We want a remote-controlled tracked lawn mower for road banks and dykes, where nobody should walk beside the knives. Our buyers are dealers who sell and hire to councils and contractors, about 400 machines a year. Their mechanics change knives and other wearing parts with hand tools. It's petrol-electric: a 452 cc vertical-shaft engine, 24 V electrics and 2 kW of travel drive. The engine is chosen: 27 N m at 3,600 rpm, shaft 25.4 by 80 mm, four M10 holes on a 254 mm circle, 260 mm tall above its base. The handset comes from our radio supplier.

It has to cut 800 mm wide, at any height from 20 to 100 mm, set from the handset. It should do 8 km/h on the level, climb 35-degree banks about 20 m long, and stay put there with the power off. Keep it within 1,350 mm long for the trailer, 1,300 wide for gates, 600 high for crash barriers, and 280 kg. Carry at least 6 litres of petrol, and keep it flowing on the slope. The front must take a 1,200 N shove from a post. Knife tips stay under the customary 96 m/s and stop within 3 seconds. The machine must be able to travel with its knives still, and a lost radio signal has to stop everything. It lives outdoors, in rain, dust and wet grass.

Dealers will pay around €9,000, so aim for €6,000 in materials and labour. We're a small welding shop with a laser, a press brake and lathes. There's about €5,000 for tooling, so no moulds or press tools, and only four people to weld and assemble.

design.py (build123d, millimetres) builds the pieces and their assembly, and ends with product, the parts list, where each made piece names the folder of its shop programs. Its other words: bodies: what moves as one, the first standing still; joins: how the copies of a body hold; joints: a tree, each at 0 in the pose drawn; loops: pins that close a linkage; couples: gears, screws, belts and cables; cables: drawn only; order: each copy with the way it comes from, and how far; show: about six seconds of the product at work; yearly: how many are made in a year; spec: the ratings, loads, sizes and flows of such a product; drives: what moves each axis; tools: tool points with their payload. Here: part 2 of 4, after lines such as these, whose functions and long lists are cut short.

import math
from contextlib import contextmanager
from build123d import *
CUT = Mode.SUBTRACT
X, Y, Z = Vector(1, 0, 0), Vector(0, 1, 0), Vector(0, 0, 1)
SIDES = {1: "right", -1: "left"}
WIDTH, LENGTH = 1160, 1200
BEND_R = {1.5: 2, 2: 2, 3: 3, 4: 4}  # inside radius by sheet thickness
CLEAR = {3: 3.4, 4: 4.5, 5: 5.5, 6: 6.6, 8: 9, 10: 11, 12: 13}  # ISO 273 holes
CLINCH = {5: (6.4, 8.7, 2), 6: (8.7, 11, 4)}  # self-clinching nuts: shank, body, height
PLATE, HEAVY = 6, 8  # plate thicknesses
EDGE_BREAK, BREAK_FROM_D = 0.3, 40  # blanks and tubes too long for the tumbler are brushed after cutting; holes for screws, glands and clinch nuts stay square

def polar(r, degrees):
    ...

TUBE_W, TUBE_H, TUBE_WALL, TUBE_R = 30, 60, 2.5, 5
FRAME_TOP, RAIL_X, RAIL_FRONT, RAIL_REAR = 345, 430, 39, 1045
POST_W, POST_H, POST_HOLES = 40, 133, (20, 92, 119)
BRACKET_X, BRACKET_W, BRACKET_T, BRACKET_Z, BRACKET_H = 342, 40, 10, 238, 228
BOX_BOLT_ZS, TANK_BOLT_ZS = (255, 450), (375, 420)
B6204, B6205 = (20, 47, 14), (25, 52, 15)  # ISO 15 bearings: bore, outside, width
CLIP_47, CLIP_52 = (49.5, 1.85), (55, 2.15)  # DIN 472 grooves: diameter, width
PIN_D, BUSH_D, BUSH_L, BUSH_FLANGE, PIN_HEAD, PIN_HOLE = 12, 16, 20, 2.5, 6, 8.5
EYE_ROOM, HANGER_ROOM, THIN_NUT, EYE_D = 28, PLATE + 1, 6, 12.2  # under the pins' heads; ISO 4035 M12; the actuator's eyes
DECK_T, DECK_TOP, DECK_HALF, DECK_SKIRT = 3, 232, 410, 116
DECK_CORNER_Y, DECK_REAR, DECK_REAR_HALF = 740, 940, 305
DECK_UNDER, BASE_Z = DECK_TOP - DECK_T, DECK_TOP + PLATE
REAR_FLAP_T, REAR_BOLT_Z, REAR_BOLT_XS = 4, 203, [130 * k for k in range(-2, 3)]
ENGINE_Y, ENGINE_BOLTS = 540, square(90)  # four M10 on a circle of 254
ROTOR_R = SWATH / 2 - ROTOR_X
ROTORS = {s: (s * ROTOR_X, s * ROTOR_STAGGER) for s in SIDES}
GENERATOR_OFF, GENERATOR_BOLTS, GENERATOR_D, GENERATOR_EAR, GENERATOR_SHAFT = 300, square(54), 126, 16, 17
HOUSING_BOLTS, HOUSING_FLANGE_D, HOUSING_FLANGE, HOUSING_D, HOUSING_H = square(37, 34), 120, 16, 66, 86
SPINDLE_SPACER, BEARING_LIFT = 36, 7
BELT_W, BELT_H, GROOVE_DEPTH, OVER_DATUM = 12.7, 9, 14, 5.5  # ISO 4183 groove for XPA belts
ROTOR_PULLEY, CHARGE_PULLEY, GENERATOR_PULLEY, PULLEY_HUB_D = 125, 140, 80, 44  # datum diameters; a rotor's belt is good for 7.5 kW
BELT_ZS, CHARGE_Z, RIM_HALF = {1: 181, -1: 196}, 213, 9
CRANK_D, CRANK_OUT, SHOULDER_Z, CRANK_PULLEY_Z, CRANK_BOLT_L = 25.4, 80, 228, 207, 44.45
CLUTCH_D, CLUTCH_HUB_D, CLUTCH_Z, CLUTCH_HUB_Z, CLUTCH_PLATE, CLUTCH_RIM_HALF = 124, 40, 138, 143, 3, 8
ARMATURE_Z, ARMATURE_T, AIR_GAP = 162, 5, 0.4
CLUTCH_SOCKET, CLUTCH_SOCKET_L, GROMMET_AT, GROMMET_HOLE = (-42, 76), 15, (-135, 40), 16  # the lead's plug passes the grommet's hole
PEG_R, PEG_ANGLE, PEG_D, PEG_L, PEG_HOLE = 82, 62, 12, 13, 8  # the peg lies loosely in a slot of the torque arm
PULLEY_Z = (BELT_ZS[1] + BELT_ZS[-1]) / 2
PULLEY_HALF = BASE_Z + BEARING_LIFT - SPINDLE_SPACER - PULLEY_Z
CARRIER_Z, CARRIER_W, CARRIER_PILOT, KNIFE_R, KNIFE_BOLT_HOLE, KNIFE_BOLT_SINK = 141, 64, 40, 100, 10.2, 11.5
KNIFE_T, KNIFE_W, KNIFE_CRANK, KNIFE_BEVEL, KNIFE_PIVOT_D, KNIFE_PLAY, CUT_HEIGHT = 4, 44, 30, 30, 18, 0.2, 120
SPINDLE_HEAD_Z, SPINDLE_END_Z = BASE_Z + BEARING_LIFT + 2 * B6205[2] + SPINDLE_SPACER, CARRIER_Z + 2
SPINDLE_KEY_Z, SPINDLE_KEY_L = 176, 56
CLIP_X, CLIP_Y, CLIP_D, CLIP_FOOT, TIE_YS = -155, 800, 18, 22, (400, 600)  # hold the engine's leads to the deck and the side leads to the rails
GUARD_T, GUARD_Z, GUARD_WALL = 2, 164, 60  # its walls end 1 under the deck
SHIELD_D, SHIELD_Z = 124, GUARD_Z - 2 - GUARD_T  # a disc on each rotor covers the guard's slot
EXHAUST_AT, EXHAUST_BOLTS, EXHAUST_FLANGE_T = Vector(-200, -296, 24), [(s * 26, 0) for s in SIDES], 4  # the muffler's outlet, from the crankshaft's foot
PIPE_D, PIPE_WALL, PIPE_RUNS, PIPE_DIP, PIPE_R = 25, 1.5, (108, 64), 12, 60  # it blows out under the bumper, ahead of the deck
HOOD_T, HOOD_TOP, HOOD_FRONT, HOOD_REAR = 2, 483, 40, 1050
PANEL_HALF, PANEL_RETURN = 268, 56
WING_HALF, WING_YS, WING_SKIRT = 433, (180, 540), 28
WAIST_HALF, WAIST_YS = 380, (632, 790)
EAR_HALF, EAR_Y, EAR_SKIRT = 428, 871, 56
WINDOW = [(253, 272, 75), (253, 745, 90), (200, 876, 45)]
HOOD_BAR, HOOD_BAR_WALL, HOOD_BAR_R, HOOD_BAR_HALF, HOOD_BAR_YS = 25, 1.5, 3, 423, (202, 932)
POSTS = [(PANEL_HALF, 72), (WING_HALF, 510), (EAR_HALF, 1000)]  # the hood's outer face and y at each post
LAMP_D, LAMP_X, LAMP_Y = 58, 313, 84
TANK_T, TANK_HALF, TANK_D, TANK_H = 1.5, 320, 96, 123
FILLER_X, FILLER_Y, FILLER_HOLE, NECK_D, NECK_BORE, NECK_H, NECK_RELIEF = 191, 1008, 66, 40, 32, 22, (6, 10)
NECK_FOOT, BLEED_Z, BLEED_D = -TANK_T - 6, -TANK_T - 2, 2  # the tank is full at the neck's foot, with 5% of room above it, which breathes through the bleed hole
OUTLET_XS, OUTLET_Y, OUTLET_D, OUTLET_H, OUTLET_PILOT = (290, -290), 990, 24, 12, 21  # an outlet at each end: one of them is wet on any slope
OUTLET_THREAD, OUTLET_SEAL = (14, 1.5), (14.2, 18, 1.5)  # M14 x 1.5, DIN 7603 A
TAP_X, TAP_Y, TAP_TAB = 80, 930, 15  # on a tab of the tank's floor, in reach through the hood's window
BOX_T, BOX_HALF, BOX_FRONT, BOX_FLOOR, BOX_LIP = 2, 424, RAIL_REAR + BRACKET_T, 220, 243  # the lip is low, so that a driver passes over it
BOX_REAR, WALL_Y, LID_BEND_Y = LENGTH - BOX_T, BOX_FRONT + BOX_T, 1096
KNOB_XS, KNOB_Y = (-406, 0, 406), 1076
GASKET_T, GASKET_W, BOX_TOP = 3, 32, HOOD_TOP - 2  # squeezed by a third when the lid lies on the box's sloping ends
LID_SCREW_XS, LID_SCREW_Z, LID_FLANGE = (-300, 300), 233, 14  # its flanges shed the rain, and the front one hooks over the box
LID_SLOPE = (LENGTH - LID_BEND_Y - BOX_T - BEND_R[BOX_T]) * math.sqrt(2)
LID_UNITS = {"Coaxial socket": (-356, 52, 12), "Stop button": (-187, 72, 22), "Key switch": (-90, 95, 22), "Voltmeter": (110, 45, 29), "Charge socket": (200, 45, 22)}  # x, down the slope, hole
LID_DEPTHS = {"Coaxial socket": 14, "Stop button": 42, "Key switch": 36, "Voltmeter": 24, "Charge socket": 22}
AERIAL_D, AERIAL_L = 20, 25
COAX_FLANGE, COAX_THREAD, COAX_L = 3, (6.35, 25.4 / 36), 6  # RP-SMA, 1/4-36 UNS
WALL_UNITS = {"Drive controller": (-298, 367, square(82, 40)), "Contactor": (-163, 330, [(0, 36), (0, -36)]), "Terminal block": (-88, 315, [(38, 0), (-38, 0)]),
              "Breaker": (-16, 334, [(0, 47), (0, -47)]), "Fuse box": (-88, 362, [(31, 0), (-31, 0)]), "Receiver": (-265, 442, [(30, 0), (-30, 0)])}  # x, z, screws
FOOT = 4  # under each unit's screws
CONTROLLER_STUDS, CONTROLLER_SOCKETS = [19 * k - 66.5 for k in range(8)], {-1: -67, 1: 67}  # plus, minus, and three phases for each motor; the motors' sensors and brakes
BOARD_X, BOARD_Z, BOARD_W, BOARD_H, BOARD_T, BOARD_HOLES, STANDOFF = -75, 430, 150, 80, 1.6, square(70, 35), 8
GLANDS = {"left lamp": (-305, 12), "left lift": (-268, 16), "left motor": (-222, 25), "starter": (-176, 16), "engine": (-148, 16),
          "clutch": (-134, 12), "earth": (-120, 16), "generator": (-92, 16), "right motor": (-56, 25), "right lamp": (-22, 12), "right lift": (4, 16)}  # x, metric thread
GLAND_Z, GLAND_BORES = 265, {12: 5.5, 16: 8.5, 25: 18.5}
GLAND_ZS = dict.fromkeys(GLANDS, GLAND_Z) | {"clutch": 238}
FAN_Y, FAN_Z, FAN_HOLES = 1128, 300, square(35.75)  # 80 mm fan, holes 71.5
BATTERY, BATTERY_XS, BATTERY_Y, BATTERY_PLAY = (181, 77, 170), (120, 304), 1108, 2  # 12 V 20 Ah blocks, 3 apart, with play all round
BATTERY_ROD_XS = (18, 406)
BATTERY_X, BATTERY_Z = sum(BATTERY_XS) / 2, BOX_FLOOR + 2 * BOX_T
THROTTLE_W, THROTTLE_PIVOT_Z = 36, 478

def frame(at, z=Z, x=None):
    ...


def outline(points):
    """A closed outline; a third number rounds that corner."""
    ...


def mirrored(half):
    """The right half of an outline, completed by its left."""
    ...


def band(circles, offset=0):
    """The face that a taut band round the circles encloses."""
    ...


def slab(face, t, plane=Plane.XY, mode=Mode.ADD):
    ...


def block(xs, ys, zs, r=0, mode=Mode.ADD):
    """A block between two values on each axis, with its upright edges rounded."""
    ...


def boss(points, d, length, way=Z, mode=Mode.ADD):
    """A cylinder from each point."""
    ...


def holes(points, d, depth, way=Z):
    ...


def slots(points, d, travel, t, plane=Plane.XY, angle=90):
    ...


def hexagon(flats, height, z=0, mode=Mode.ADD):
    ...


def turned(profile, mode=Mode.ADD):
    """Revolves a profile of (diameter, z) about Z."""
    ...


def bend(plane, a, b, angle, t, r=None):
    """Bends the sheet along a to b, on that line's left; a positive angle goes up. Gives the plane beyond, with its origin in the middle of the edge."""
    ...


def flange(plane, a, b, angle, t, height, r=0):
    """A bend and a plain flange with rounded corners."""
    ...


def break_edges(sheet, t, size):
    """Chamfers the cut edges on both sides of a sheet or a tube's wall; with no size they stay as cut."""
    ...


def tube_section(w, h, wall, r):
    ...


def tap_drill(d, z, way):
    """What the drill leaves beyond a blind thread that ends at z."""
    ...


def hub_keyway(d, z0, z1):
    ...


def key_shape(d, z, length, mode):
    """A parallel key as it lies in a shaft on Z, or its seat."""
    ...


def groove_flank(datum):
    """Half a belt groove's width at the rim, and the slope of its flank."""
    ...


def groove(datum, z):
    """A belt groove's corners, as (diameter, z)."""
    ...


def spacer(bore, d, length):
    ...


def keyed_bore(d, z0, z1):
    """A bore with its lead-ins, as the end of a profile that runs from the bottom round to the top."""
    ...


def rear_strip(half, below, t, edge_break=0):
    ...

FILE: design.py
def make_rear_flap():
    return rear_strip(DECK_REAR_HALF, REAR_BOLT_Z - DECK_TOP + DECK_SKIRT, REAR_FLAP_T)


def make_clamp_strip(edge_break=EDGE_BREAK):
    return rear_strip(DECK_REAR_HALF - 20, 12, DECK_T, edge_break)


HOUSING_CAST = [(HOUSING_D + 3, HOUSING_FLANGE, 4), (HOUSING_D - 1, HOUSING_H, 6), (0, HOUSING_H)]
HOUSING_DEPTH, HOUSING_RECESS = SPINDLE_HEAD_Z - BASE_Z + 0.3, (44, 6)
SPINDLE_HEAD, SPINDLE_TAP, SPINDLE_CENTRE = 4, 26, 13.5


def make_spindle_housing():
    """Cast with draft, and closed on top against dust."""
    seat, (recess, deeper) = B6205[1] - 0.01, HOUSING_RECESS
    with BuildPart() as part:
        turned([(seat + 1, 0), (HOUSING_FLANGE_D, 0), (HOUSING_FLANGE_D, HOUSING_FLANGE), *HOUSING_CAST,
                (0, HOUSING_DEPTH + deeper), (recess, HOUSING_DEPTH + deeper, 3), (recess, HOUSING_DEPTH), (seat, HOUSING_DEPTH), (seat, 0.5)])
        holes([(0, 0, BEARING_LIFT - 2)], *CLIP_52)
        holes(HOUSING_BOLTS, CLEAR[8], HOUSING_FLANGE)
    return part.part


def make_spindle():
    """The origin is under its head."""
    end, step, d = SPINDLE_END_Z - SPINDLE_HEAD_Z, BASE_Z + BEARING_LIFT - SPINDLE_HEAD_Z - 1, B6205[0]
    with BuildPart() as part:
        turned([(0, SPINDLE_HEAD), (32, SPINDLE_HEAD), (32, 0), (d + 0.01, 0), (d + 0.01, step), (d - 0.03, step - 0.5), (d - 0.03, end + 1), (d - 2, end),
                (SPINDLE_CENTRE, end), (12, end + (SPINDLE_CENTRE - 12) / 2 * math.sqrt(3)), (12, end + SPINDLE_TAP), (0, end + SPINDLE_TAP)])
        tap_drill(12, end + SPINDLE_TAP, 1)
        key_shape(d, SPINDLE_KEY_Z - SPINDLE_HEAD_Z, SPINDLE_KEY_L, CUT)
    return part.part


def make_spindle_spacer():
    return spacer(B6205[0] + 0.2, 32, SPINDLE_SPACER)


def make_spindle_pulley():
    """Its groove is off centre, so that it serves both belt levels by being turned over."""
    d, z = ROTOR_PULLEY + OVER_DATUM, BELT_ZS[-1] - PULLEY_Z
    with BuildPart() as part:
        turned([(PULLEY_HUB_D, -PULLEY_HALF), (PULLEY_HUB_D, z - RIM_HALF), (d, z - RIM_HALF), *groove(ROTOR_PULLEY, z), (d, z + RIM_HALF),
                (PULLEY_HUB_D, z + RIM_HALF), (PULLEY_HUB_D, PULLEY_HALF), *keyed_bore(B6205[0], -PULLEY_HALF, PULLEY_HALF)])
        hub_keyway(B6205[0], -PULLEY_HALF, PULLEY_HALF)
    return part.part


def make_crank_pulley():
    """Drives the generator. The origin is its hub's lower face; the underside is dished, to clear the clutch's pulley."""
    d, z, top = CHARGE_PULLEY + OVER_DATUM, CHARGE_Z - CRANK_PULLEY_Z, SHOULDER_Z - CRANK_PULLEY_Z
    with BuildPart() as part:
        turned([(ROTOR_PULLEY, 0), (d - 3, z - RIM_HALF), (d, z - RIM_HALF), *groove(CHARGE_PULLEY, z), (d, z + RIM_HALF),
                (PULLEY_HUB_D, z + RIM_HALF), (PULLEY_HUB_D, top), *keyed_bore(CRANK_D, 0, top)])
        hub_keyway(CRANK_D, 0, top)
    return part.part


def make_clutch_rotor():
    """Its hub is keyed to the crankshaft, 25.4 with a 1/4 inch key. Each part of the clutch has its origin on the field's back."""
    low, face, top, pole = CLUTCH_HUB_Z - CLUTCH_Z, ARMATURE_Z - CLUTCH_Z, CRANK_PULLEY_Z - CLUTCH_Z, CLUTCH_D - 10
    with BuildPart() as part:
        turned([(CLUTCH_HUB_D, low), (CLUTCH_HUB_D, face - ARMATURE_T), (pole, face - ARMATURE_T), (pole, low), (CLUTCH_D, low), (CLUTCH_D, face), (CLUTCH_HUB_D, face),
                (CLUTCH_HUB_D, top - 2.8), (PULLEY_HUB_D, top - 2.8), (PULLEY_HUB_D, top), *keyed_bore(CRANK_D, low, top)])
        hub_keyway(CRANK_D, low, top)
    return part.part


def make_clutch_pulley():
    """With the armature, drawn pulled onto the rotor; it runs on a sealed bearing on the hub."""
    d, bore, face = ROTOR_PULLEY + OVER_DATUM, CLUTCH_HUB_D + 0.1, ARMATURE_Z - CLUTCH_Z
    low, high = (BELT_ZS[s] - CLUTCH_Z for s in SIDES)
    bottom, top = low - CLUTCH_RIM_HALF, high + CLUTCH_RIM_HALF
    with BuildPart() as part:
        turned([(bore, face + 2), (80, face + 2), (80, face), (CLUTCH_D, face), (CLUTCH_D, face + ARMATURE_T), (90, face + ARMATURE_T), (90, bottom), (d, bottom),
                *groove(ROTOR_PULLEY, low), *groove(ROTOR_PULLEY, high), (d, top), (96, top), (96, low), (74, low), (74, top), (bore, top)])
    return part.part


def make_clutch_field():
    """The potted coil on its sealed bearing, the torque arm with its slot and socket, and two shoes against which the springs draw the armature."""
    shoe, reach, coil = ARMATURE_Z + ARMATURE_T + AIR_GAP - CLUTCH_Z, CLUTCH_D / 2 + 12, ARMATURE_Z - ARMATURE_T - AIR_GAP - CLUTCH_Z
    with BuildPart() as part:
        slab(band([(-18, 7 - reach, 7), (18, 7 - reach, 7), (0, 0, CLUTCH_D / 2), (48, 78, 10), (-48, 78, 10), (0, 0, CLUTCH_D / 2)]), CLUTCH_PLATE)
        boss([(0, 0, 0)], CLUTCH_D - 11, coil)
        for s in SIDES:
            block((-18, 18), sorted((s * (reach - 9), s * reach)), (0, shoe), 2)
            block((-18, 18), sorted((s * (reach - 24), s * reach)), (shoe, shoe + CLUTCH_PLATE), 2)
        boss([(*CLUTCH_SOCKET, CLUTCH_PLATE)], 14, CLUTCH_SOCKET_L)
        holes([(0, 0, 0)], CLUTCH_HUB_D + 0.1, coil)
        slots([polar(PEG_R, PEG_ANGLE)], PEG_D + 1, 8, CLUTCH_PLATE, angle=PEG_ANGLE)
    return part.part


def make_generator_pulley():
    """The origin is in its groove's plane."""
    d, top = GENERATOR_PULLEY + OVER_DATUM, SHOULDER_Z - CHARGE_Z
    with BuildPart() as part:
        turned([(d, -RIM_HALF), *groove(GENERATOR_PULLEY, 0), (d, RIM_HALF), (36, RIM_HALF), (36, top), *keyed_bore(GENERATOR_SHAFT, -RIM_HALF, top)])
        hub_keyway(GENERATOR_SHAFT, -RIM_HALF, top)
    return part.part


ROTOR_HUB_L = PULLEY_Z - PULLEY_HALF - CARRIER_Z


def make_rotor_hub():
    """A pilot at each end: for the carrier and for the grass shield."""
    pilot, shoulder = CARRIER_PILOT - 0.2, SHIELD_Z - CARRIER_Z
    with BuildPart() as part:
        turned([(pilot - 1, 0), (pilot, 0.5), (pilot, PLATE), (PULLEY_HUB_D, PLATE), (PULLEY_HUB_D, shoulder), (pilot, shoulder), (pilot, ROTOR_HUB_L - 0.5), (pilot - 1, ROTOR_HUB_L),
                *keyed_bore(B6205[0], 0, ROTOR_HUB_L)])
        hub_keyway(B6205[0], 0, ROTOR_HUB_L)
    return part.part


def make_grass_shield():
    with BuildPart() as part:
        boss([(0, 0, 0)], SHIELD_D, GUARD_T)
        holes([(0, 0, 0)], CARRIER_PILOT, GUARD_T)
    return part.part


def make_knife_carrier():
    with BuildPart() as part:
        slab(band([(-KNIFE_R, 0, 22), (0, -1, CARRIER_W / 2), (KNIFE_R, 0, 22), (0, 1, CARRIER_W / 2)]), PLATE)
        holes([(0, 0, 0)], CARRIER_PILOT, PLATE)
        with Locations(*[frame((s * KNIFE_R, 0, 0), -Z) for s in SIDES]):
            CounterSinkHole(KNIFE_BOLT_HOLE / 2, KNIFE_BOLT_SINK / 2, PLATE, 90)
    return part.part


KNIFE_Z, KNIFE_BEND_R, KNIFE_HEEL = CARRIER_Z - KNIFE_PLAY - KNIFE_T, 10, 20
KNIFE_DROP = KNIFE_Z - CUT_HEIGHT
KNIFE_TIP = math.sqrt(ROTOR_R ** 2 - (KNIFE_W / 2) ** 2) - KNIFE_R
KNIFE_LAND, KNIFE_EDGE_FROM = 0.4, KNIFE_HEEL + 38  # the land is left on the cutting edge
KNIFE_HOLE, KNIFE_SINK = KNIFE_PIVOT_D + 0.3, KNIFE_PIVOT_D + 2  # the countersink clears the root of the bolt's head


def make_knife():
    """Cranked down to 10 below its bolt's head; the edge leads as the rotor turns clockwise from above."""
    half, turn = KNIFE_W / 2, math.radians(KNIFE_CRANK)
    ramp = (KNIFE_DROP - (2 * KNIFE_BEND_R + KNIFE_T) * (1 - math.cos(turn))) / math.sin(turn)
    with BuildPart() as part:
        slab(outline([(-half, -half, half), (KNIFE_HEEL, -half), (KNIFE_HEEL, half), (-half, half, half)]), KNIFE_T)
        with Locations(frame((0, 0, 0), -Z)):
            CounterSinkHole(KNIFE_HOLE / 2, KNIFE_SINK / 2, KNIFE_T, 90)
        slope = bend(Plane.XY, (KNIFE_HEEL, half), (KNIFE_HEEL, -half), -KNIFE_CRANK, KNIFE_T, KNIFE_BEND_R)
        slab(outline(mirrored([(half, 0), (half, ramp)])), KNIFE_T, slope)
        blade = bend(slope, (-half, ramp), (half, ramp), KNIFE_CRANK, KNIFE_T, KNIFE_BEND_R)
        slab(outline(mirrored([(half, 0), (half, KNIFE_TIP - blade.origin.X)])), KNIFE_T, blade)
        rise, run = KNIFE_T - KNIFE_LAND, (KNIFE_T - KNIFE_LAND) / math.tan(math.radians(KNIFE_BEVEL))
        slab(outline([(-half, KNIFE_LAND), (run - half, KNIFE_LAND + rise), (-half, KNIFE_LAND + rise)]), KNIFE_TIP, Plane((KNIFE_EDGE_FROM, 0, -KNIFE_DROP), x_dir=Y, z_dir=X), CUT)
    return part.part


KNIFE_BOLT_FLATS, KNIFE_JOURNAL, KNIFE_BOLT_PLAIN, KNIFE_BOLT_L = 30, KNIFE_T + 2 * KNIFE_PLAY, 8, 24  # lengths under the head


def make_knife_bolt():
    """A shoulder bolt, hardened at head and journal: the shoulder is clamped to the carrier, where its shank is plain, and the knife stays free."""
    with BuildPart() as part:
        hexagon(KNIFE_BOLT_FLATS, PIN_HEAD)
        turned([(0, 0), (KNIFE_PIVOT_D + 1, 0), (KNIFE_PIVOT_D, -0.5), (KNIFE_PIVOT_D, -KNIFE_JOURNAL), (11, -KNIFE_JOURNAL), (10, -KNIFE_JOURNAL - 0.5),
                (10, 1 - KNIFE_BOLT_L), (8, -KNIFE_BOLT_L), (0, -KNIFE_BOLT_L)])
    return part.part


def belt_inside(datum, z):
    """The radius of a seated belt's flank or foot, z from its middle; its back lies where the groove is as wide as the belt."""
    top, slope = groove_flank(datum)
    back = (datum + OVER_DATUM) / 2 - (top - BELT_W / 2) / slope
    return back - min(BELT_H, (BELT_W / 2 - abs(z)) / slope)


def wedge_belt(datum, other, span):
    """Round a pulley at the origin and one at span along X; its flanks lie on those of both grooves."""
    def course(z):
        return band([(0, 0, belt_inside(datum, z)), (span, 0, belt_inside(other, z))])

    top = BELT_W / 2
    feet = {top - BELT_H * slope for _, slope in (groove_flank(datum), groove_flank(other))}
    with BuildPart() as part:
        slab(course(top), BELT_W - 0.1, Plane.XY.offset(0.05 - top))
        loft([Pos(0, 0, z) * course(z) for z in sorted(s * half for s in SIDES for half in (top, *feet))], ruled=True, mode=CUT)
    return part.part


def make_rotor_belt():
    return wedge_belt(ROTOR_PULLEY, ROTOR_PULLEY, math.hypot(*ROTORS[1]))


def make_generator_belt():
    return wedge_belt(CHARGE_PULLEY, GENERATOR_PULLEY, GENERATOR_OFF)


def make_generator():
    """Stands on four ears; its plus terminal lies toward +y."""
    ring, body = GENERATOR_D, GENERATOR_D - 10
    with BuildPart() as part:
        for ear in GENERATOR_BOLTS:
            slab(band([(0, 0, 40), (*ear, 11)]), GENERATOR_EAR)
        turned([(0, 0), (ring, 0), (ring, 20), (body, 20), (body, 94), (ring, 94), (ring, 110, 8), (0, 110)])
        with Locations((0, 0, 57)), PolarLocations(body / 2 + 0.5, 24):
            Box(8, 4, 74)
        block((-22, 22), (56, 76), (60, 90), 4)
        holes([(0, 0, 0)], 22.1, 100)
        holes(GENERATOR_BOLTS, CLEAR[8], GENERATOR_EAR)
    return part.part


def make_generator_shaft():
    step, end, d = SHOULDER_Z - BASE_Z, CHARGE_Z - 8 - BASE_Z, GENERATOR_SHAFT - 0.02
    with BuildPart() as part:
        turned([(0, 99.8), (22, 99.8), (22, step), (d, step), (d, end), (8, end), (8, end + 20), (0, end + 20)])
        key_shape(GENERATOR_SHAFT, (step + end) / 2, 20, CUT)
    return part.part


# ---------------------------------------------------------------- engine: the origin is the crankshaft's axis on its base, the cylinder toward -y

CASE_H, SHROUD_H, RING_D, SCREEN_D = 150, 252, 210, 182
SHROUD = [(CASE_H, 116, 104, -268), (190, 116, 103, -266), (208, 115.5, 92, -245), (224, 115, 74, -172), (243, 114, 62, -136), (SHROUD_H, 110, 56, -116)]  # z, half width, nose's half width, nose
STARTER_AT, OIL_FOOT, OIL_WAY = (-120, -52), Vector(-124, 44, 96), Vector(-0.14, 0.02, 1).normalized()
STARTER_STUD, STARTER_PLUG = Vector(-46, 0, 135), Vector(-44, 0, 110)  # their ends, from the starter's axis
STARTER_POST, ENGINE_PLUG = (Vector(0, ENGINE_Y, BASE_Z) + Vector(STARTER_AT) + p for p in (STARTER_STUD, STARTER_PLUG))
OIL_TUBE_L, CRANK_KEY_Z, SHROUD_BOLTS = 122, -45, [(-161, -60), (123, 0)]


def bolt_heads(points, z):
    """The engine's own M6 flange bolts."""
    boss([(*p, z) for p in points], 12, 1)
    for p in points:
        slab(Pos(*p) * outline([polar(4.6, 60 * k) for k in range(6)]), 6, Plane.XY.offset(z))


def make_engine_block():
    with BuildPart() as part:
        turned([(0, 0), (240, 0), (240, 14), (0, 14)])
        boss(ENGINE_BOLTS, 32, 30)
        block((-110, 110), (-108, 114), (14, CASE_H), 70)
        boss([(0, -100, 85)], 104, 135, -Y)
        with Locations(*[(0, -118 - 10 * k, 86) for k in range(12)]):
            Box(128, 3, 124)
        block((-68, 68), (-274, -232), (26, CASE_H), 10)
        slab(outline(mirrored([(48, 45, 14), (48, 130, 14)])), 24, Plane.XZ.offset(273))
        boss([(60, -252, 95)], 34, 70, X)  # inlet and carburettor
        block((120, 172), (-262, -150), (72, 124), 14)
        boss([(146, -225, 45)], 44, 30)
        block((-150, -100), (26, 62), (70, 92), 12)
        block((-128, -100), (-3, 13), (100, 114))  # the governor's control arm
        boss([OIL_FOOT - OIL_WAY * 10], 28, 10, OIL_WAY)
        holes([(*STARTER_AT, 62)], 68.2, 100)
        block((-200, 118), (-300, 200), (CASE_H, 260), mode=CUT)
        holes([(0, 0, 0)], 35.1, CASE_H)
        holes(ENGINE_BOLTS, 10, 20)
        holes([OIL_FOOT], 24.2, 80, OIL_WAY)
    return part.part


def make_fuel_pump():
    """With the governor's linkage, on their bracket."""
    with BuildPart() as part:
        block((110, 142), (34, 38), (110, CASE_H - 2))
        block((138, 142), (34, 78), (CASE_H - 10, 190))
        boss([(146, 76, 180)], 44, 20, Y)
        boss([(146, 96, 180)], 10, 6, Y)
        boss([(x, 50, 186) for x in (131, 149)], 9, 22)
        block((126, 154), (44, 56), (186, 190))
        block((120, 140), (18, 66), (172, 175), 4)
        bolt_heads([(128, 26), (128, 60)], 175)
    return part.part


def make_lifting_bracket():
    """Bolted to the cylinder; its slotted tab stands out beside the shroud."""
    top = 175
    with BuildPart() as part:
        slab(outline([(-64, 144), (-64, 147), (-115, 147), (-115, top), (-118, top), (-118, 144)]), 32, Plane.XZ.offset(120))
        slab(outline([(-116, -152), (-116, -108, 4), (-140, -88, 6), (-147, -100, 6), (-147, -152, 6)]), 3, Plane.XY.offset(top - 3))
        slots([(-133, -107)], 8, 14, 3, Plane.XY.offset(top - 3), 130)
        bolt_heads([(-124, -138), (-139, -142)], top)
    return part.part


def make_engine_shroud():
    """With a raised spine, the sunk field for its label, a dome over the starter and a bolted ear on each side."""
    def cowl(rise):
        loft([Pos(0, 0, z + rise) * outline(mirrored([(nose_half, nose, 32), (half, -58, 60), (half, half, half - 1)])) for z, half, nose_half, nose in SHROUD])

    with BuildPart() as spine:
        cowl(3)
        slab(outline(mirrored([(56, -240, 12), (80, -118, 12)])), 50, Plane.XY.offset(SHROUD_H - 52), Mode.INTERSECT)
        slab(outline(mirrored([(38, -150, 3), (46, -123, 3)])), 50, Plane.XY.offset(SHROUD_H - 40), CUT)
    with BuildPart() as part:
        cowl(0)
        add(spine.part)
        with Locations((*STARTER_AT, CASE_H + 0.5)):
            add(Solid.make_cone(36, 30, 52))
        boss([(*p, CASE_H + 0.5) for p in SHROUD_BOLTS], 20, 9.5)
        bolt_heads(SHROUD_BOLTS, CASE_H + 10)
        holes([(0, 0, CASE_H)], SCREEN_D + 4, SHROUD_H)
    return part.part


def make_screen_ring():
    with BuildPart() as part:
        turned([(SCREEN_D + 2, 0), (RING_D, 0), (RING_D - 2, 7, 3), (SCREEN_D + 2, 7, 2)])
    return part.part


def make_fan_screen():
    with BuildPart() as part:
        with BuildSketch():
            for r in range(SCREEN_D // 2, 25, -11):
                Circle(r)
                Circle(r - 4, mode=CUT)
        extrude(amount=3)
        with Locations((0, 0, 2.5)), PolarLocations(SCREEN_D / 4 + 4, 20):
            Box(SCREEN_D / 2 - 10, 2.5, 5)
        boss([(0, 0, 0)], 38, 6)
    return part.part


def make_crankshaft():
    """With its flywheel and fan."""
    step, d = SHOULDER_Z - BASE_Z, CRANK_D - 0.02
    with BuildPart() as part:
        turned([(0, SHROUD_H), (36, SHROUD_H), (36, 200), (176, 200), (176, CASE_H + 0.2), (35, CASE_H + 0.2), (35, step), (d, step), (d, -CRANK_OUT), (11.1, -CRANK_OUT), (11.1, 30 - CRANK_OUT), (0, 30 - CRANK_OUT)])
        with Locations((0, 0, 218)), PolarLocations(70, 18):
            Box(32, 2.5, 38, rotation=(0, 0, 25))
        key_shape(CRANK_D, CRANK_KEY_Z, 56, CUT)
    return part.part


def make_air_filter():
    with BuildPart() as part:
        block((124, 214), (-186, -6), (124, 205), 24)
        fillet(part.faces().sort_by(Axis.Z)[-1].edges(), 16)
        block((146, 192), (-150, -30), (202, 206), 8, CUT)
        for y in (-45, -135):
            boss([(169, y, 202)], 34, 4)
            block((150, 188), (y - 3, y + 3), (202, 214), 2)
    return part.part

def make_starter():
    with BuildPart() as part:
        turned([(0, 62), (68, 62, 6), (68, CASE_H), (0, CASE_H)])
        boss([STARTER_STUD], 8, 16, X)
        boss([STARTER_PLUG], 14, 14, X)  # the sealed plug of the engine's harness
    return part.part


def make_starter_boot():
    """Covers the starter's terminal; the origin is the stud's end."""
    with BuildPart() as part:
        turned([(8, -11), (18, -11), (18, 2, 3), (12, 8), (12, 16), (8, 16)])
    return part.part


def make_oil_tube():
    with BuildPart() as part:
        boss([(0, 0, 0)], 24, OIL_TUBE_L)
    return part.part


def make_oil_cap():
    with BuildPart() as part:
        turned([(0, 0), (42, 0), (42, 16, 4), (0, 16)])
        holes([polar(23, 30 * k) for k in range(12)], 6, 16)
    return part.part


def make_muffler():
    # in its heat shield, which stands off all round
    def can(grow):
        return outline([(-284 - grow, 36 - grow, 30 + grow), (-204 + grow, 36 - grow, 30 + grow), (-204 + grow, 134 + grow, 30 + grow), (-284 - grow, 134 + grow, 30 + grow)])

    x, y, z = EXHAUST_AT
    with BuildPart() as part:
        slab(can(8), 145, Plane.YZ.offset(-270))
        slab(can(7), 145, Plane.YZ.offset(-270), CUT)
        slab(can(0), 145, Plane.YZ.offset(-270))
        boss([(a, -244, 28.5) for a in (-255, -140)], 10, 113)
        boss([(-68, -252, 85)], 30, 60, -X)
        slab(outline([(x - 36, z - 16, 8), (x + 36, z - 16, 8), (x + 36, z + 40, 8), (x - 36, z + 40, 8)]), -32, Plane.XZ.offset(-y))
        holes([EXHAUST_AT], PIPE_D - 2 * PIPE_WALL, 24, Y)
        holes([EXHAUST_AT + X * a for a, _ in EXHAUST_BOLTS], 6, 14, Y)
    return part.part


def make_tail_pipe():
    """Runs along Z from the muffler's face, and dips toward -y."""
    first, second = PIPE_RUNS
    with BuildPart() as part:
        with BuildLine(Plane.ZY) as path:
            run = Line((0, 0), (first, 0))
            dip = JernArc(run @ 1, run % 1, PIPE_R, -PIPE_DIP)
            PolarLine(dip @ 1, second, -PIPE_DIP)
        with BuildSketch():
            Circle(PIPE_D / 2)
            Circle(PIPE_D / 2 - PIPE_WALL, mode=CUT)
        sweep(path=path.line)
    return part.part


def make_pipe_flange():
    with BuildPart() as part:
        slab(band([(*EXHAUST_BOLTS[1], 9), (0, -1, 18), (*EXHAUST_BOLTS[0], 9), (0, 1, 18)]), EXHAUST_FLANGE_T)
        holes([(0, 0, 0)], PIPE_D + 0.3, EXHAUST_FLANGE_T)
        holes(EXHAUST_BOLTS, CLEAR[6], EXHAUST_FLANGE_T)
    return part.part


# ---------------------------------------------------------------- hood, lamps, throttle

def make_hood(edge_break=EDGE_BREAK):
    """The origin lies on its top, over the bumper's face."""
    edge, top = HOOD_T + BEND_R[HOOD_T], Plane.XY.offset(-HOOD_T)
    panel, wing, ear, drop = PANEL_HALF - edge, WING_HALF - edge, EAR_HALF - edge, HOOD_TOP - FRAME_TOP - edge - 0.5
    with BuildPart() as part:
        slab(outline(mirrored([(panel, HOOD_FRONT + edge), (wing, WING_YS[0]), (wing, WING_YS[1]), (WAIST_HALF, WAIST_YS[0], 20), (WAIST_HALF, WAIST_YS[1], 20), (ear, EAR_Y), (ear, HOOD_REAR)])), HOOD_T, top)
        slab(outline(mirrored(WINDOW)), HOOD_T, top, CUT)
        holes([(FILLER_X, FILLER_Y, -HOOD_T)], FILLER_HOLE, HOOD_T)
        front = flange(top, (panel, HOOD_FRONT + edge), (-panel, HOOD_FRONT + edge), -90, HOOD_T, drop)
        for s in SIDES:
            flange(front, *[(s * panel, drop), (s * panel, 2)][::s], -90, HOOD_T, PANEL_RETURN, 5)
            flange(top, *[(s * wing, WING_YS[1]), (s * wing, WING_YS[0])][::s], -90, HOOD_T, WING_SKIRT - edge, 3)
            flange(top, *[(s * ear, HOOD_REAR), (s * ear, EAR_Y)][::s], -90, HOOD_T, EAR_SKIRT - edge, 3)
        for s in SIDES:
            for (x, y), heights in zip(POSTS, (POST_HOLES[:2], POST_HOLES[2:], POST_HOLES[1:])):
                holes([(s * x, y, FRAME_TOP + h - HOOD_TOP) for h in heights], 10, HOOD_T, X * -s)
        break_edges(part.part, HOOD_T, edge_break)
    return part.part


def make_hood_bar():
    with BuildPart() as part:
        extrude(tube_section(HOOD_BAR, HOOD_BAR, HOOD_BAR_WALL, HOOD_BAR_R), amount=HOOD_BAR_HALF, both=True)
    return part.part


LAMP_FOOT = 3


def make_lamp():
    """The origin is its face; it shines toward +z, and its foot lies toward -x."""
    reach, screw = PANEL_HALF - LAMP_X, LAMP_Y - POSTS[0][1]
    with BuildPart() as part:
        turned([(0, -62), (34, -62, 12), (LAMP_D - 4, -16), (LAMP_D, -14), (LAMP_D, 0, 2), (LAMP_D - 8, 0), (LAMP_D - 8, -5), (0, -5)])
        for k in range(6):  # cooling fins
            slab(outline(mirrored([(21, -58, 3), (LAMP_D / 2 - 2, -24, 2)])), 2, Plane.XZ.rotated((0, 0, 15 + 30 * k)).offset(-1))
        boss([(0, 0, -62)], 10, 8, -Z)  # its sealed plug
        boss([(reach, 0, -36)], 14, -reach, X)
        slab(band([(0, screw, 10), (0, -36, 10)]), LAMP_FOOT, Plane.YZ.offset(reach))
        holes([(reach, 0, screw)], CLEAR[8], LAMP_FOOT, X)
    return part.part


def make_lamp_lens():
    with BuildPart() as part:
        boss([(0, 0, -5)], LAMP_D - 8, 4)
        with Locations((0, 0, -1)), PolarLocations(16.5, 8):
            Cone(5.5, 2, 0.8, align=(Align.CENTER, Align.CENTER, Align.MIN))
        turned([(0, -1), (18, -1), (8, 0.2), (0, 0.2)])
    return part.part


def make_throttle():
    """The origin is the lever's pivot on the mounting face; z stands out from the hood."""
    with BuildPart() as part:
        slab(outline(mirrored([(16, -66, 8), (30, -40, 8), (30, -20, 8), (5, 12, 6)])), THROTTLE_W)
        block((-30, 30), (-9, 14), (THROTTLE_W / 2 - 3.1, THROTTLE_W / 2 + 3.1), mode=CUT)
        boss([(0, 0, 0)], 6, THROTTLE_W)
        holes([(0, FRAME_TOP + h - THROTTLE_PIVOT_Z, 0) for h in POST_HOLES[1:]], CLEAR[8], THROTTLE_W)
    return part.part


def make_throttle_lever():
    with BuildPart() as part:
        slab(band([(0, 0, 8), (0, 26, 7)]), 6, Plane.XY.offset(THROTTLE_W / 2 - 3))
        slab(outline([(-8, 17, 3), (36, 17, 3), (37, 60, 6), (10, 60, 8), (-8, 30, 6)]), 26, Plane((13, 0, 0), x_dir=Z, z_dir=-X))
        slab(outline([(0, 22, 3), (32, 22, 3), (33, 55, 4), (13, 55, 5), (0, 31, 3)]), 3, Plane((13, 0, 0), x_dir=Z, z_dir=-X), CUT)
        holes([(0, 0, 0)], 6.1, THROTTLE_W)
    return part.part


# ---------------------------------------------------------------- tank

def make_tank_shell():
    """Rear wall with its ears, top and bottom. The origin is the rear wall's outer face, at the bottom; the tank lies toward -y."""
    edge, rear = TANK_T + BEND_R[TANK_T], Plane.XZ
    ears = [z - FRAME_TOP for z in TANK_BOLT_ZS]
    with BuildPart() as part:
        slab(outline(mirrored([(TANK_HALF, edge), (TANK_HALF, ears[0] - 14, 3), (BRACKET_X + 16, ears[0] - 14, 5), (BRACKET_X + 16, ears[1] + 14, 5), (TANK_HALF, ears[1] + 14, 3), (TANK_HALF, TANK_H - edge)])), TANK_T, rear)
        flange(rear, (-TANK_HALF, TANK_H - edge), (TANK_HALF, TANK_H - edge), 90, TANK_T, TANK_D - edge)
        flange(rear, (TANK_HALF, edge), (-TANK_HALF, edge), 90, TANK_T, TANK_D - edge)
        slab(band([(TAP_X, TAP_Y - RAIL_REAR, TAP_TAB), (TAP_X, -TANK_D, 2 * TAP_TAB)]), TANK_T)
        holes([(TAP_X, TAP_Y - RAIL_REAR, 0)], CLEAR[12], TANK_T)
        holes([(s * BRACKET_X, 0, z) for s in SIDES for z in ears], CLEAR[8], TANK_T, -Y)
        holes([(FILLER_X, FILLER_Y - RAIL_REAR, TANK_H)], NECK_D - 4, TANK_T, -Z)
        holes([*((x, OUTLET_Y - RAIL_REAR, 0) for x in OUTLET_XS), (0, OUTLET_Y - RAIL_REAR, TANK_H - TANK_T)], OUTLET_PILOT, TANK_T)
    return part.part


def make_tank_front():
    """Front wall and both ends, welded in between the shell's top and bottom."""
    edge, half, front = TANK_T + BEND_R[TANK_T], TANK_H / 2 - TANK_T, Plane((0, 0, 0), x_dir=-X, z_dir=Y)
    with BuildPart() as part:
        slab(outline(mirrored([(TANK_HALF - edge, -half), (TANK_HALF - edge, half)])), TANK_T, front)
        for s in SIDES:
            flange(front, *[(s * (TANK_HALF - edge), half), (s * (TANK_HALF - edge), -half)][::s], 90, TANK_T, TANK_D - edge - TANK_T, BEND_R[TANK_T])
    return part.part


def make_filler_neck():
    with BuildPart() as part:
        turned([(NECK_BORE, NECK_FOOT), (NECK_D - 4.2, NECK_FOOT), (NECK_D - 4.2, 0), (NECK_D, 0), (NECK_D, NECK_RELIEF[0]), (NECK_D - 3, NECK_RELIEF[0]),
                (NECK_D - 3, NECK_RELIEF[1]), (NECK_D, NECK_RELIEF[1]), (NECK_D, NECK_H - 1.5), (NECK_D - 3, NECK_H), (NECK_BORE, NECK_H)])
        holes([(0, 0, BLEED_Z)], BLEED_D, NECK_D / 2, X)
    return part.part


def make_tank_outlet():
    """Two hang under the floor; a third, for the vent, hangs under the roof."""
    bore, pilot = OUTLET_THREAD[0], OUTLET_PILOT - 0.2
    with BuildPart() as part:
        turned([(bore, -TANK_T), (pilot, -TANK_T), (pilot, 0), (OUTLET_D, 0), (OUTLET_D, OUTLET_H), (bore, OUTLET_H)])
    return part.part


def make_fuel_cap():
    """The origin is on the neck's rim. It has no open vent: its valve lets air in, and lets vapour out above 7 kPa, when the tank's vent lies under fuel."""
    with BuildPart() as part:
        turned([(NECK_D, -10), (50, -10), (50, 7, 2), (42, 7, 1), (40, 2), (0, 2), (0, 0), (NECK_D, 0)])
        holes([(*polar(27, 45 * k), -10) for k in range(8)], 8, 17)
        block((-21, 21), (-3, 3), (2, 6), 2)
    return part.part


BARB_D, BARB_BORE, BARB_L, PICK_UP_BARB, VALVE_BARB, TAP_BARB = 7, 4, 28, 14, 5, 14  # for hose of 6; the barbs' places from each sealing face
TAP_LEVER, TAP_DROP = 32, 54  # the tap's lever and the foot of its bowl, under the tab


def tank_fitting(head, level):
    """Screws into an outlet, with its strainer or float beyond; the barb swivels toward +x."""
    d = OUTLET_THREAD[0]
    with BuildPart() as part:
        hexagon(19, head)
        turned([(0, -30), (11, -30), (11, -12), (d, -12), (d, 0), (0, 0)])
        boss([(0, 0, level)], BARB_D, BARB_L, X)
        holes([(0, 0, -28)], 6, 30 + level)
        holes([(0, -d / 2, -19)], 6, d, Y)
        holes([(0, 0, level)], BARB_BORE, BARB_L, X)
    return part.part


def make_fuel_pick_up():
    return tank_fitting(20, PICK_UP_BARB)


def make_vent_valve():
    return tank_fitting(9, VALVE_BARB)


def make_fuel_tap():
    """Hangs in the tank's tab by its neck, with an inlet on each side; the outlet faces the engine, over the lever and the strainer bowl."""
    with BuildPart() as part:
        turned([(0, -TAP_DROP), (24, -TAP_DROP, 5), (24, -8), (20, -8), (20, 0), (12, 0), (12, 11), (0, 11)])
        boss([(-BARB_L, 0, -TAP_BARB)], BARB_D, 2 * BARB_L, X)
        boss([(0, 0, -TAP_BARB)], BARB_D, BARB_L, -Y)
        boss([(0, 0, -TAP_LEVER)], 12, 17, -Y)
        block((-2, 2), (-21, -15), (-TAP_LEVER - 20, -TAP_LEVER + 6))
        holes([(0, 0, -TAP_BARB - BARB_BORE)], 2 * BARB_BORE, 2 * BARB_BORE)  # where the three ways meet
        holes([(-BARB_L, 0, -TAP_BARB)], BARB_BORE, 2 * BARB_L, X)
        holes([(0, 0, -TAP_BARB)], BARB_BORE, BARB_L, -Y)
    return part.part


# ---------------------------------------------------------------- electrical box

def on_wall(x, z):
    """A place on the inside of the box's front wall; local y is up."""
    return frame((x, WALL_Y, z), Y, -X)


def on_lid(x, down):
    """A place on the lid's slope."""
    r = BOX_T + BEND_R[BOX_T]
    return frame(Vector(x, LID_BEND_Y, HOOD_TOP + BOX_T - r) + (Y + Z).normalized() * r + (Y - Z).normalized() * down, Y + Z, X)


def wall_points(x, z, pattern):
    return [(on_wall(x, z) * Pos(*p)).position for p in pattern]


BOX_ORIGIN, LID_ORIGIN = Vector(0, BOX_FRONT, BOX_FLOOR), Vector(0, LID_BEND_Y, HOOD_TOP)


def make_box(edge_break=EDGE_BREAK):
    """Floor, front wall, top strip and rear lip; the origin is its lower front edge."""
    edge, depth, high = BOX_T + BEND_R[BOX_T], BOX_REAR - BOX_FRONT, BOX_TOP - BOX_FLOOR

    def pierce(points, d, way):
        holes([Vector(p) - BOX_ORIGIN for p in points], d, BOX_T, way)

    with BuildPart() as part:
        block((-BOX_HALF, BOX_HALF), (edge, depth - edge), (0, BOX_T))
        wall = flange(Plane.XY, (BOX_HALF, edge), (-BOX_HALF, edge), 90, BOX_T, high - 2 * edge)
        flange(wall, (-BOX_HALF, high - 2 * edge), (BOX_HALF, high - 2 * edge), 90, BOX_T, LID_BEND_Y - BOX_FRONT - edge, 2)
        flange(Plane.XY, (-BOX_HALF, depth - edge), (BOX_HALF, depth - edge), 90, BOX_T, BOX_LIP - BOX_FLOOR - edge, 2)
        pierce([(s * BRACKET_X, BOX_FRONT, z) for s in SIDES for z in BOX_BOLT_ZS], 10, Y)
        for name, (x, d) in GLANDS.items():
            pierce([(x, BOX_FRONT, GLAND_ZS[name])], d + 0.4, Y)
        pierce([p for unit in WALL_UNITS.values() for p in wall_points(*unit)], CLINCH[5][0], -Y)
        pierce(wall_points(BOARD_X, BOARD_Z, BOARD_HOLES), 4.2, -Y)
        pierce([(x, KNOB_Y, BOX_TOP) for x in KNOB_XS], CLINCH[6][0], -Z)
        pierce([(x, BOX_REAR, LID_SCREW_Z) for x in LID_SCREW_XS], CLINCH[6][0], -Y)
        pierce([(x, BATTERY_Y, BOX_FLOOR) for x in BATTERY_ROD_XS], CLINCH[6][0], Z)
        pierce([(x, BOX_REAR - 22, BOX_FLOOR) for x in (-380, 0, 380)], 6, Z)  # drains
        break_edges(part.part, BOX_T, edge_break)
    return part.part


def make_box_end():
    """The origin is the fan's axis."""
    front, rear, floor, top = WALL_Y - FAN_Y, BOX_REAR - BOX_T - FAN_Y, BOX_FLOOR + BOX_T - FAN_Z, BOX_TOP - BOX_T - FAN_Z
    r = BEND_R[BOX_T]
    knee = LID_BEND_Y + r * (math.sqrt(2) - 1) + HOOD_TOP - FAN_Z - top - FAN_Y
    with BuildPart() as part:
        with BuildSketch():
            add(outline([(front, floor, r), (rear, floor, r), (rear, top - rear + knee, r), (knee, top, r), (front, top, r)]))
            for ring, spread in ((14, 22), (24, 31), (34, 35)):
                with PolarLocations(0, 4):
                    SlotArc(Edge.make_three_point_arc(*[polar(ring, a) for a in (-spread, 0, spread)]), 6, mode=CUT)
        extrude(amount=BOX_T)
        holes(FAN_HOLES, CLEAR[4], BOX_T)
    return part.part


def make_box_lid(edge_break=EDGE_BREAK):
    """Flanged down over both ends of the box, and over its front wall. The origin is under the start of its upper bend."""
    edge, front, mitre = BOX_T + BEND_R[BOX_T], BOX_FRONT + 1.5 - LID_BEND_Y, LID_FLANGE * math.tan(math.radians(45 / 2))
    drop = HOOD_TOP + BOX_T - edge - LID_SLOPE / math.sqrt(2) - LID_SCREW_Z + 11
    with BuildPart() as part:
        slab(outline(mirrored([(BOX_HALF, front), (BOX_HALF, 0)])), BOX_T)
        flange(Plane.XY, (BOX_HALF - 1, front), (1 - BOX_HALF, front), -90, BOX_T, LID_FLANGE - 2, 3)
        slope = flange(Plane.XY, (-BOX_HALF, 0), (BOX_HALF, 0), -45, BOX_T, LID_SLOPE)
        rear = flange(slope, (-BOX_HALF, LID_SLOPE), (BOX_HALF, LID_SLOPE), -45, BOX_T, drop)
        for plane, start, end, cuts in ((Plane.XY, front, 0, (0, mitre)), (slope, 0, LID_SLOPE, (mitre, mitre)), (rear, 0, drop, (mitre, 0))):
            for s in SIDES:
                beyond, half = bend(plane, *[(s * BOX_HALF, end - 1), (s * BOX_HALF, start + 1)][::s], -90, BOX_T), (end - start) / 2 - 1
                slab(outline([(s * half, 0), (s * (half - cuts[0]), LID_FLANGE, 2), (s * (cuts[1] - half), LID_FLANGE, 2), (-s * half, 0)]), BOX_T, beyond)
        holes([(x, KNOB_Y - LID_BEND_Y, 0) for x in KNOB_XS], 7.5, BOX_T)
        holes([Vector(x, LENGTH, LID_SCREW_Z) - LID_ORIGIN for x in LID_SCREW_XS], 7.5, BOX_T, -Y)
        for x, down, d in LID_UNITS.values():
            holes([on_lid(x, down).position - LID_ORIGIN], d + 0.4, BOX_T, -Y - Z)
        break_edges(part.part, BOX_T, edge_break)
    return part.part


def make_lid_gasket():
    with BuildPart() as part:
        block((-BOX_HALF, BOX_HALF), (-GASKET_W / 2, GASKET_W / 2), (0, GASKET_T), 3)
        holes([(x, 0, 0) for x in KNOB_XS], CLEAR[6], GASKET_T)
    return part.part


def make_battery_tray():
    x, y = (size / 2 + BATTERY_PLAY - BEND_R[BOX_T] for size in (BATTERY_XS[1] - BATTERY_XS[0] + BATTERY[0], BATTERY[1]))
    corners = [(-x, -y), (-x, y), (x, y), (x, -y)]
    with BuildPart() as part:
        slab(outline(corners), BOX_T)
        for a, b in zip(corners, corners[1:] + corners[:1]):
            way = (Vector(b) - Vector(a)).normalized()
            flange(Plane.XY, tuple(Vector(a) + way), tuple(Vector(b) - way), 90, BOX_T, 12, 2)
    return part.part


def make_battery_bar():
    reach = BATTERY_ROD_XS[1] - BATTERY_X
    with BuildPart() as part:
        block((-reach - 11, reach + 11), (-10, 10), (0, PLATE), 5)
        holes([(s * reach, 0, 0) for s in SIDES], CLEAR[6], PLATE)
    return part.part


def make_control_board():
    with BuildPart() as part:
        block((-BOARD_W / 2, BOARD_W / 2), (-BOARD_H / 2, BOARD_H / 2), (0, BOARD_T))
        holes(BOARD_HOLES, 3.2, BOARD_T)
    return part.part


BATTERY_POSTS, POST_RISE, POST_TAP, LUG_T = [(s * 72, 26) for s in (-1, 1)], 8, 10, 2  # plus, minus; M5 inserts, clear of the box's top strip


def make_battery():
    w, d, h = BATTERY
    with BuildPart() as part:
        block((-w / 2, w / 2), (-d / 2, d / 2), (0, h), 5)
        chamfer(part.faces().sort_by(Axis.Z)[0].edges(), 1.5)
        boss([(*p, h) for p in BATTERY_POSTS], 14, POST_RISE)
        holes([(*p, h + POST_RISE) for p in BATTERY_POSTS], 5, POST_TAP, -Z)
    return part.part


def wall_unit(name, w, h, depth):
    """A unit's case on its screwed foot."""
    screws = WALL_UNITS[name][2]
    fx, fy = (max(max(abs(p[k]) for p in screws) + 6, size / 2) for k, size in enumerate((w, h)))
    block((-fx, fx), (-fy, fy), (0, FOOT), 3)
    block((-w / 2, w / 2), (-h / 2, h / 2), (0, depth), 3)
    holes(screws, CLEAR[5], FOOT)


def make_drive_controller():
    with BuildPart() as part:
        wall_unit("Drive controller", 150, 110, 40)
        with Locations((0, 12, 47)), GridLocations(10, 0, 14, 1):
            Box(3, 80, 14)
        boss([(x, -44, 40) for x in CONTROLLER_STUDS], 12, 8)
        boss([(x, -55, 32) for x in CONTROLLER_SOCKETS.values()], 12, 6, -Y)
    return part.part


def make_contactor():
    with BuildPart() as part:
        wall_unit("Contactor", 46, 56, 50)
        boss([(s * 13, -10, 50) for s in SIDES], 10, 10)
        boss([(s * 10, 16, 50) for s in SIDES], 5, 8)
    return part.part


def make_terminal_block():
    with BuildPart() as part:
        wall_unit("Terminal block", 62, 40, 32)
        boss([(x, y, 32) for x in (-21, -7, 7, 21) for y in (-10, 10)], 8, 4)
    return part.part


def make_breaker():
    with BuildPart() as part:
        wall_unit("Breaker", 36, 80, 46)
        block((-18, 18), (-22, 22), (46, 64))
        block((-15, 15), (2, 10), (64, 74))
    return part.part


def make_fuse_box():
    with BuildPart() as part:
        wall_unit("Fuse box", 48, 24, 28)
    return part.part


def make_receiver():
    with BuildPart() as part:
        wall_unit("Receiver", 46, 28, 15)
    return part.part


def panel_unit(name):
    """A unit's threaded neck and its body behind the lid."""
    boss([(0, 0, 0)], LID_UNITS[name][2], LID_DEPTHS[name], -Z)


def make_stop_button():
    with BuildPart() as part:
        panel_unit("Stop button")
        turned([(0, 0), (30, 0), (30, 10), (20, 10), (20, 19), (40, 19), (40, 30, 8), (0, 30)])
    return part.part


def make_key_switch():
    with BuildPart() as part:
        panel_unit("Key switch")
        turned([(0, 0), (29, 0), (26, 6), (0, 6)])
        block((-11, 11), (-1.5, 1.5), (6, 24))
    return part.part


def make_voltmeter():
    with BuildPart() as part:
        panel_unit("Voltmeter")
        turned([(0, 0), (37, 0), (35, 4), (28, 4), (28, 3), (0, 3)])
    return part.part


def make_charge_socket():
    with BuildPart() as part:
        panel_unit("Charge socket")
        turned([(0, 0), (29, 0), (29, 4), (24, 4), (24, 12, 2), (0, 12)])
    return part.part


def make_coaxial_socket():
    """Takes the receiver's lead through the steel lid."""
    with BuildPart() as part:
        panel_unit("Coaxial socket")
        boss([(0, 0, 0)], AERIAL_D, COAX_FLANGE)
        boss([(0, 0, COAX_FLANGE)], COAX_THREAD[0], COAX_L)
    return part.part


def make_aerial():
    """Screws down onto its socket's flange, wholly outside the box."""
    with BuildPart() as part:
        turned([(0, 0), (AERIAL_D, 0), (AERIAL_D - 3, AERIAL_L, 3), (0, AERIAL_L)])
        holes([(0, 0, 0)], COAX_THREAD[0], COAX_L + 1)
    return part.part


def make_fan():
    with BuildPart() as part:
        block((-40, 40), (-40, 40), (0, 25), 4)
        holes([(0, 0, 0)], 76, 25)
        boss([(0, 0, 1)], 32, 23)
        with Locations((0, 0, 12)), PolarLocations(26, 7):
            Box(22, 20, 1.5, rotation=(40, 0, 0))
        with Locations((0, 0, 23)), PolarLocations(27, 4):
            Box(24, 4, 2)
        holes(FAN_HOLES, CLEAR[4], 25)
    return part.part


def make_fan_filter():
    # its louvres slope down and outward; the mat behind them is not drawn
    with BuildPart() as part:
        block((-48, 48), (-48, 48), (0, 14), 6)
        block((-42, 42), (-29, 29), (0, 14), mode=CUT)
        with Locations((0, 0, 9)), GridLocations(0, 8, 1, 7):
            Box(86, 1.5, 11, rotation=(45, 0, 0))
        holes(FAN_HOLES, CLEAR[4], FOOT)
        holes([(*p, FOOT) for p in FAN_HOLES], 9, 14)
    return part.part


def make_gland(d):
    with BuildPart() as part:
        hexagon(d + 4, 4)
        turned([(0, -9), (d, -9), (d, 4), (d + 3, 4), (d + 3, 22, 3), (0, 22)])
        holes([(0, 0, -9)], GLAND_BORES[d], 31)
    return part.part


def make_grommet():
    """Grips the clutch's lead where it passes the deck; the origin is on the deck's top."""
    lip = GROMMET_HOLE + 4
    with BuildPart() as part:
        turned([(TWIN, -DECK_T - 3), (GROMMET_HOLE - 2, -DECK_T - 3), (lip, -DECK_T - 1), (lip, -DECK_T), (GROMMET_HOLE, -DECK_T), (GROMMET_HOLE, 0), (lip, 0), (lip, 3, 2), (TWIN, 3)])
    return part.part


def make_cable_clip():
    """The origin is its screw, on the deck."""
    r = CLIP_D / 2 + 2
    with BuildPart() as part:
        block((-8, CLIP_FOOT), (-7.5, 7.5), (0, 2))
        boss([(CLIP_FOOT, -7.5, r + 0.5)], 2 * r, 15, Y)
        holes([(CLIP_FOOT, -7.5, r + 0.5)], CLIP_D, 15, Y)
        holes([(0, 0, 0)], CLEAR[6], 2)
    return part.part


def make_cable_tie():
    """Round a rail, with the leads on its -x side."""
    x, y = TUBE_W / 2 - TUBE_R, TUBE_H / 2 - TUBE_R
    round_them = [(x, -y, TUBE_R), (x, y, TUBE_R), (-x, y, TUBE_R), (-18.6, 19, 6.5), (-x, -y, TUBE_R)]
    with BuildPart() as part:
        slab(band(round_them, 1.3), 4.8, Plane.XY.offset(-2.4))
        slab(band(round_them), 4.8, Plane.XY.offset(-2.4), CUT)
    return part.part


def make_knob():
    with BuildPart() as part:
        turned([(0, -12), (6, -12), (6, 0), (14, 0), (13, 9), (27, 11, 1), (27, 18, 3), (0, 18)])
        holes([(*polar(15.5, 60 * k), 9) for k in range(6)], 7, 9)
    return part.part


# ---------------------------------------------------------------- standard parts

FLATS = {4: 7, 5: 8, 6: 10, 8: 13, 10: 16, 11.1: 15.9, 12: 18}
HEADS = {5: 3.5, 6: 4, 8: 5.3, 10: 6.4, 11.1: 7.1, 12: 7.5}
NUTS = {4: (3.2, 5), 6: (5.2, 7), 8: (6.8, 9.2), 10: (8.4, 11.4), 12: (10.8, 14.4)}  # plain, with its nylon ring
WASHERS = {6: (6.4, 12, 1.6), 8: (8.4, 16, 1.6), 10: (10.5, 20, 2), 12: (13, 24, 2.5)}  # ISO 7089
WIDE_WASHERS = {8: (8.4, 23, 4), 12: (13, 35, 5)}  # DIN 6340, hardened
LARGE_WASHER = (8.4, 24, 2)  # ISO 7093


def hex_head(flats, height):
    hexagon(flats, height)
    turned([(0, 0), (flats * 1.2, 0), (flats * 1.2, height - flats * 0.07), (flats * 0.96, height), (0, height)], Mode.INTERSECT)


def make_bolt(d, length):
    with BuildPart() as part:
        hex_head(FLATS[d], HEADS[d])
        boss([(0, 0, 0)], d, length, -Z)
    return part.part


def make_screw(d, length, head, height):
    """A button or pan head."""
    with BuildPart() as part:
        turned([(0, -length), (d, -length), (d, 0), (head, 0), (head, height * 0.3), (head * 0.55, height), (0, height)])
        hexagon(d * 0.6, height, height * 0.45, CUT)
    return part.part


def make_carriage_bolt(length):
    """DIN 603 M8: its square neck keeps it from turning in the slot."""
    with BuildPart() as part:
        turned([(0, -length), (8, -length), (8, 0), (20, 0), (20, 1), (14, 3.4, 12), (0, 4.6)])
        block((-4.2, 4.2), (-4.2, 4.2), (-5, 0))
    return part.part


def make_nut(d, locking=False):
    with BuildPart() as part:
        hex_head(FLATS[d], NUTS[d][0])
        if locking:
            boss([(0, 0, 0)], FLATS[d] * 0.85, NUTS[d][1])
        holes([(0, 0, 0)], d, NUTS[d][1])
    return part.part


def make_thin_nut(d):
    with BuildPart() as part:
        hex_head(FLATS[d], THIN_NUT)
        holes([(0, 0, 0)], d, THIN_NUT)
    return part.part


def make_panel_nut(d):
    with BuildPart() as part:
        hexagon(d + 5, 5)
        holes([(0, 0, 0)], d, 5)
    return part.part


def make_ring(bore, d, height):
    with BuildPart() as part:
        turned([(bore, 0), (d, 0), (d, height), (bore, height)])
    return part.part


def make_inner_ring(bearing):
    return make_ring(bearing[0], bearing[0] + 8.6, bearing[2])


def make_outer_ring(bearing):
    return make_ring(bearing[0] + 9.2, bearing[1], bearing[2])


def make_circlip(bore, d, t):
    with BuildPart() as part:
        turned([(bore, 0), (d, 0), (d, t), (bore, t)])
        block((0, d), (-5, 5), (0, t), mode=CUT)
    return part.part


def make_flanged_bush():
    with BuildPart() as part:
        turned([(PIN_D, -BUSH_L), (BUSH_D - 1, -BUSH_L), (BUSH_D, 0.5 - BUSH_L), (BUSH_D, 0), (22, 0), (22, BUSH_FLANGE), (PIN_D, BUSH_FLANGE)])
    return part.part


def make_key(d, length):
    with BuildPart() as part:
        key_shape(d, 0, length, Mode.ADD)
    return part.part


def make_clinch_nut(d):
    shank, body, height = CLINCH[d]
    with BuildPart() as part:
        turned([(d, -0.9), (shank, -0.9), (shank, 0), (body, 0), (body, height), (d, height)])
    return part.part


def make_stud(d, length):
    with BuildPart() as part:
        boss([(0, 0, 0)], d, length, -Z)
    return part.part


# ---------------------------------------------------------------- the place of each copy, in the order of assembly

PLACES, BODIES, JOINS, JOINTS, LOOPS, COUPLES, ORDER = {}, {"frame": []}, [], [], [], [], []
bench = [ORDER]


def copy(piece, place, body="frame"):
    PLACES.setdefault(piece, []).append(place)
    BODIES.setdefault(body, []).append(name := f"{piece}-{len(PLACES[piece])}")
    return name


def step(names, way=None, travel=0, **how):
    """travel: how far it comes along way, or that and the moves that lead on to the outside."""
    if isinstance(travel, list):
        how["path"] = [list(move) for move in (way * travel[0], *travel[1:])]
    elif way is not None:
        how |= {"from": list(way), "travel": travel}
    bench[-1].append({"put": names, **how})


def put(piece, place, way=None, travel=0, body="frame", **joins):
    """One copy, and its joins: weld=[copies] or press=[copies]."""
    step([name := copy(piece, place, body)], way, travel)
    JOINS.extend([name, other, kind] for kind, others in joins.items() for other in others)
    return name


def put_all(piece, places, way, travel, body="frame", **joins):
    step(names := [copy(piece, place, body) for place in places], way, travel)
    JOINS.extend([name, other, kind] for name in names for kind, others in joins.items() for other in others)
    return names


@contextmanager
def group(name, way, travel):
    """What is built aside, and then goes in as one."""
    bench.append([])
    yield
    steps = bench.pop()
    bench[-1].append({"group": name, "steps": steps})
    step(["@" + name], way, travel)


def screw_in(piece, points, way, body="frame", washer=None):
    """Screws whose heads face along way, on washers (piece, thickness) if they have them."""
    if washer:
        put_all(washer[0], [frame(p, way) for p in points], way, 5, body)
    travel = int(piece.split("x")[-1].split(",")[0]) + 2
    return put_all(piece, [frame(Vector(p) + way * (washer[1] if washer else 0), way) for p in points], way, travel, body)


def nuts_on(piece, points, way, body="frame"):
    return put_all(piece, [frame(p, way) for p in points], way, 16, body)


def washer(d):
    return f"Washer M{d}", WASHERS[d][2]


def wide_washer(d):
    return f"Wide washer M{d}", WIDE_WASHERS[d][2]


def hinge(name, on, at, axis, moves=None, **more):
    JOINTS.append({"name": name, "type": "hinge", "on": on, "moves": moves or name, "at": list(Vector(at)), "axis": list(axis), **more})


def upright(s, x, t, y, z, lean=0):
    """A plate of thickness t that stands fore and aft on side s, outboard of x."""
    return frame((x if s > 0 else -x - t, y, z), X, Y) * Rot(0, 0, lean)
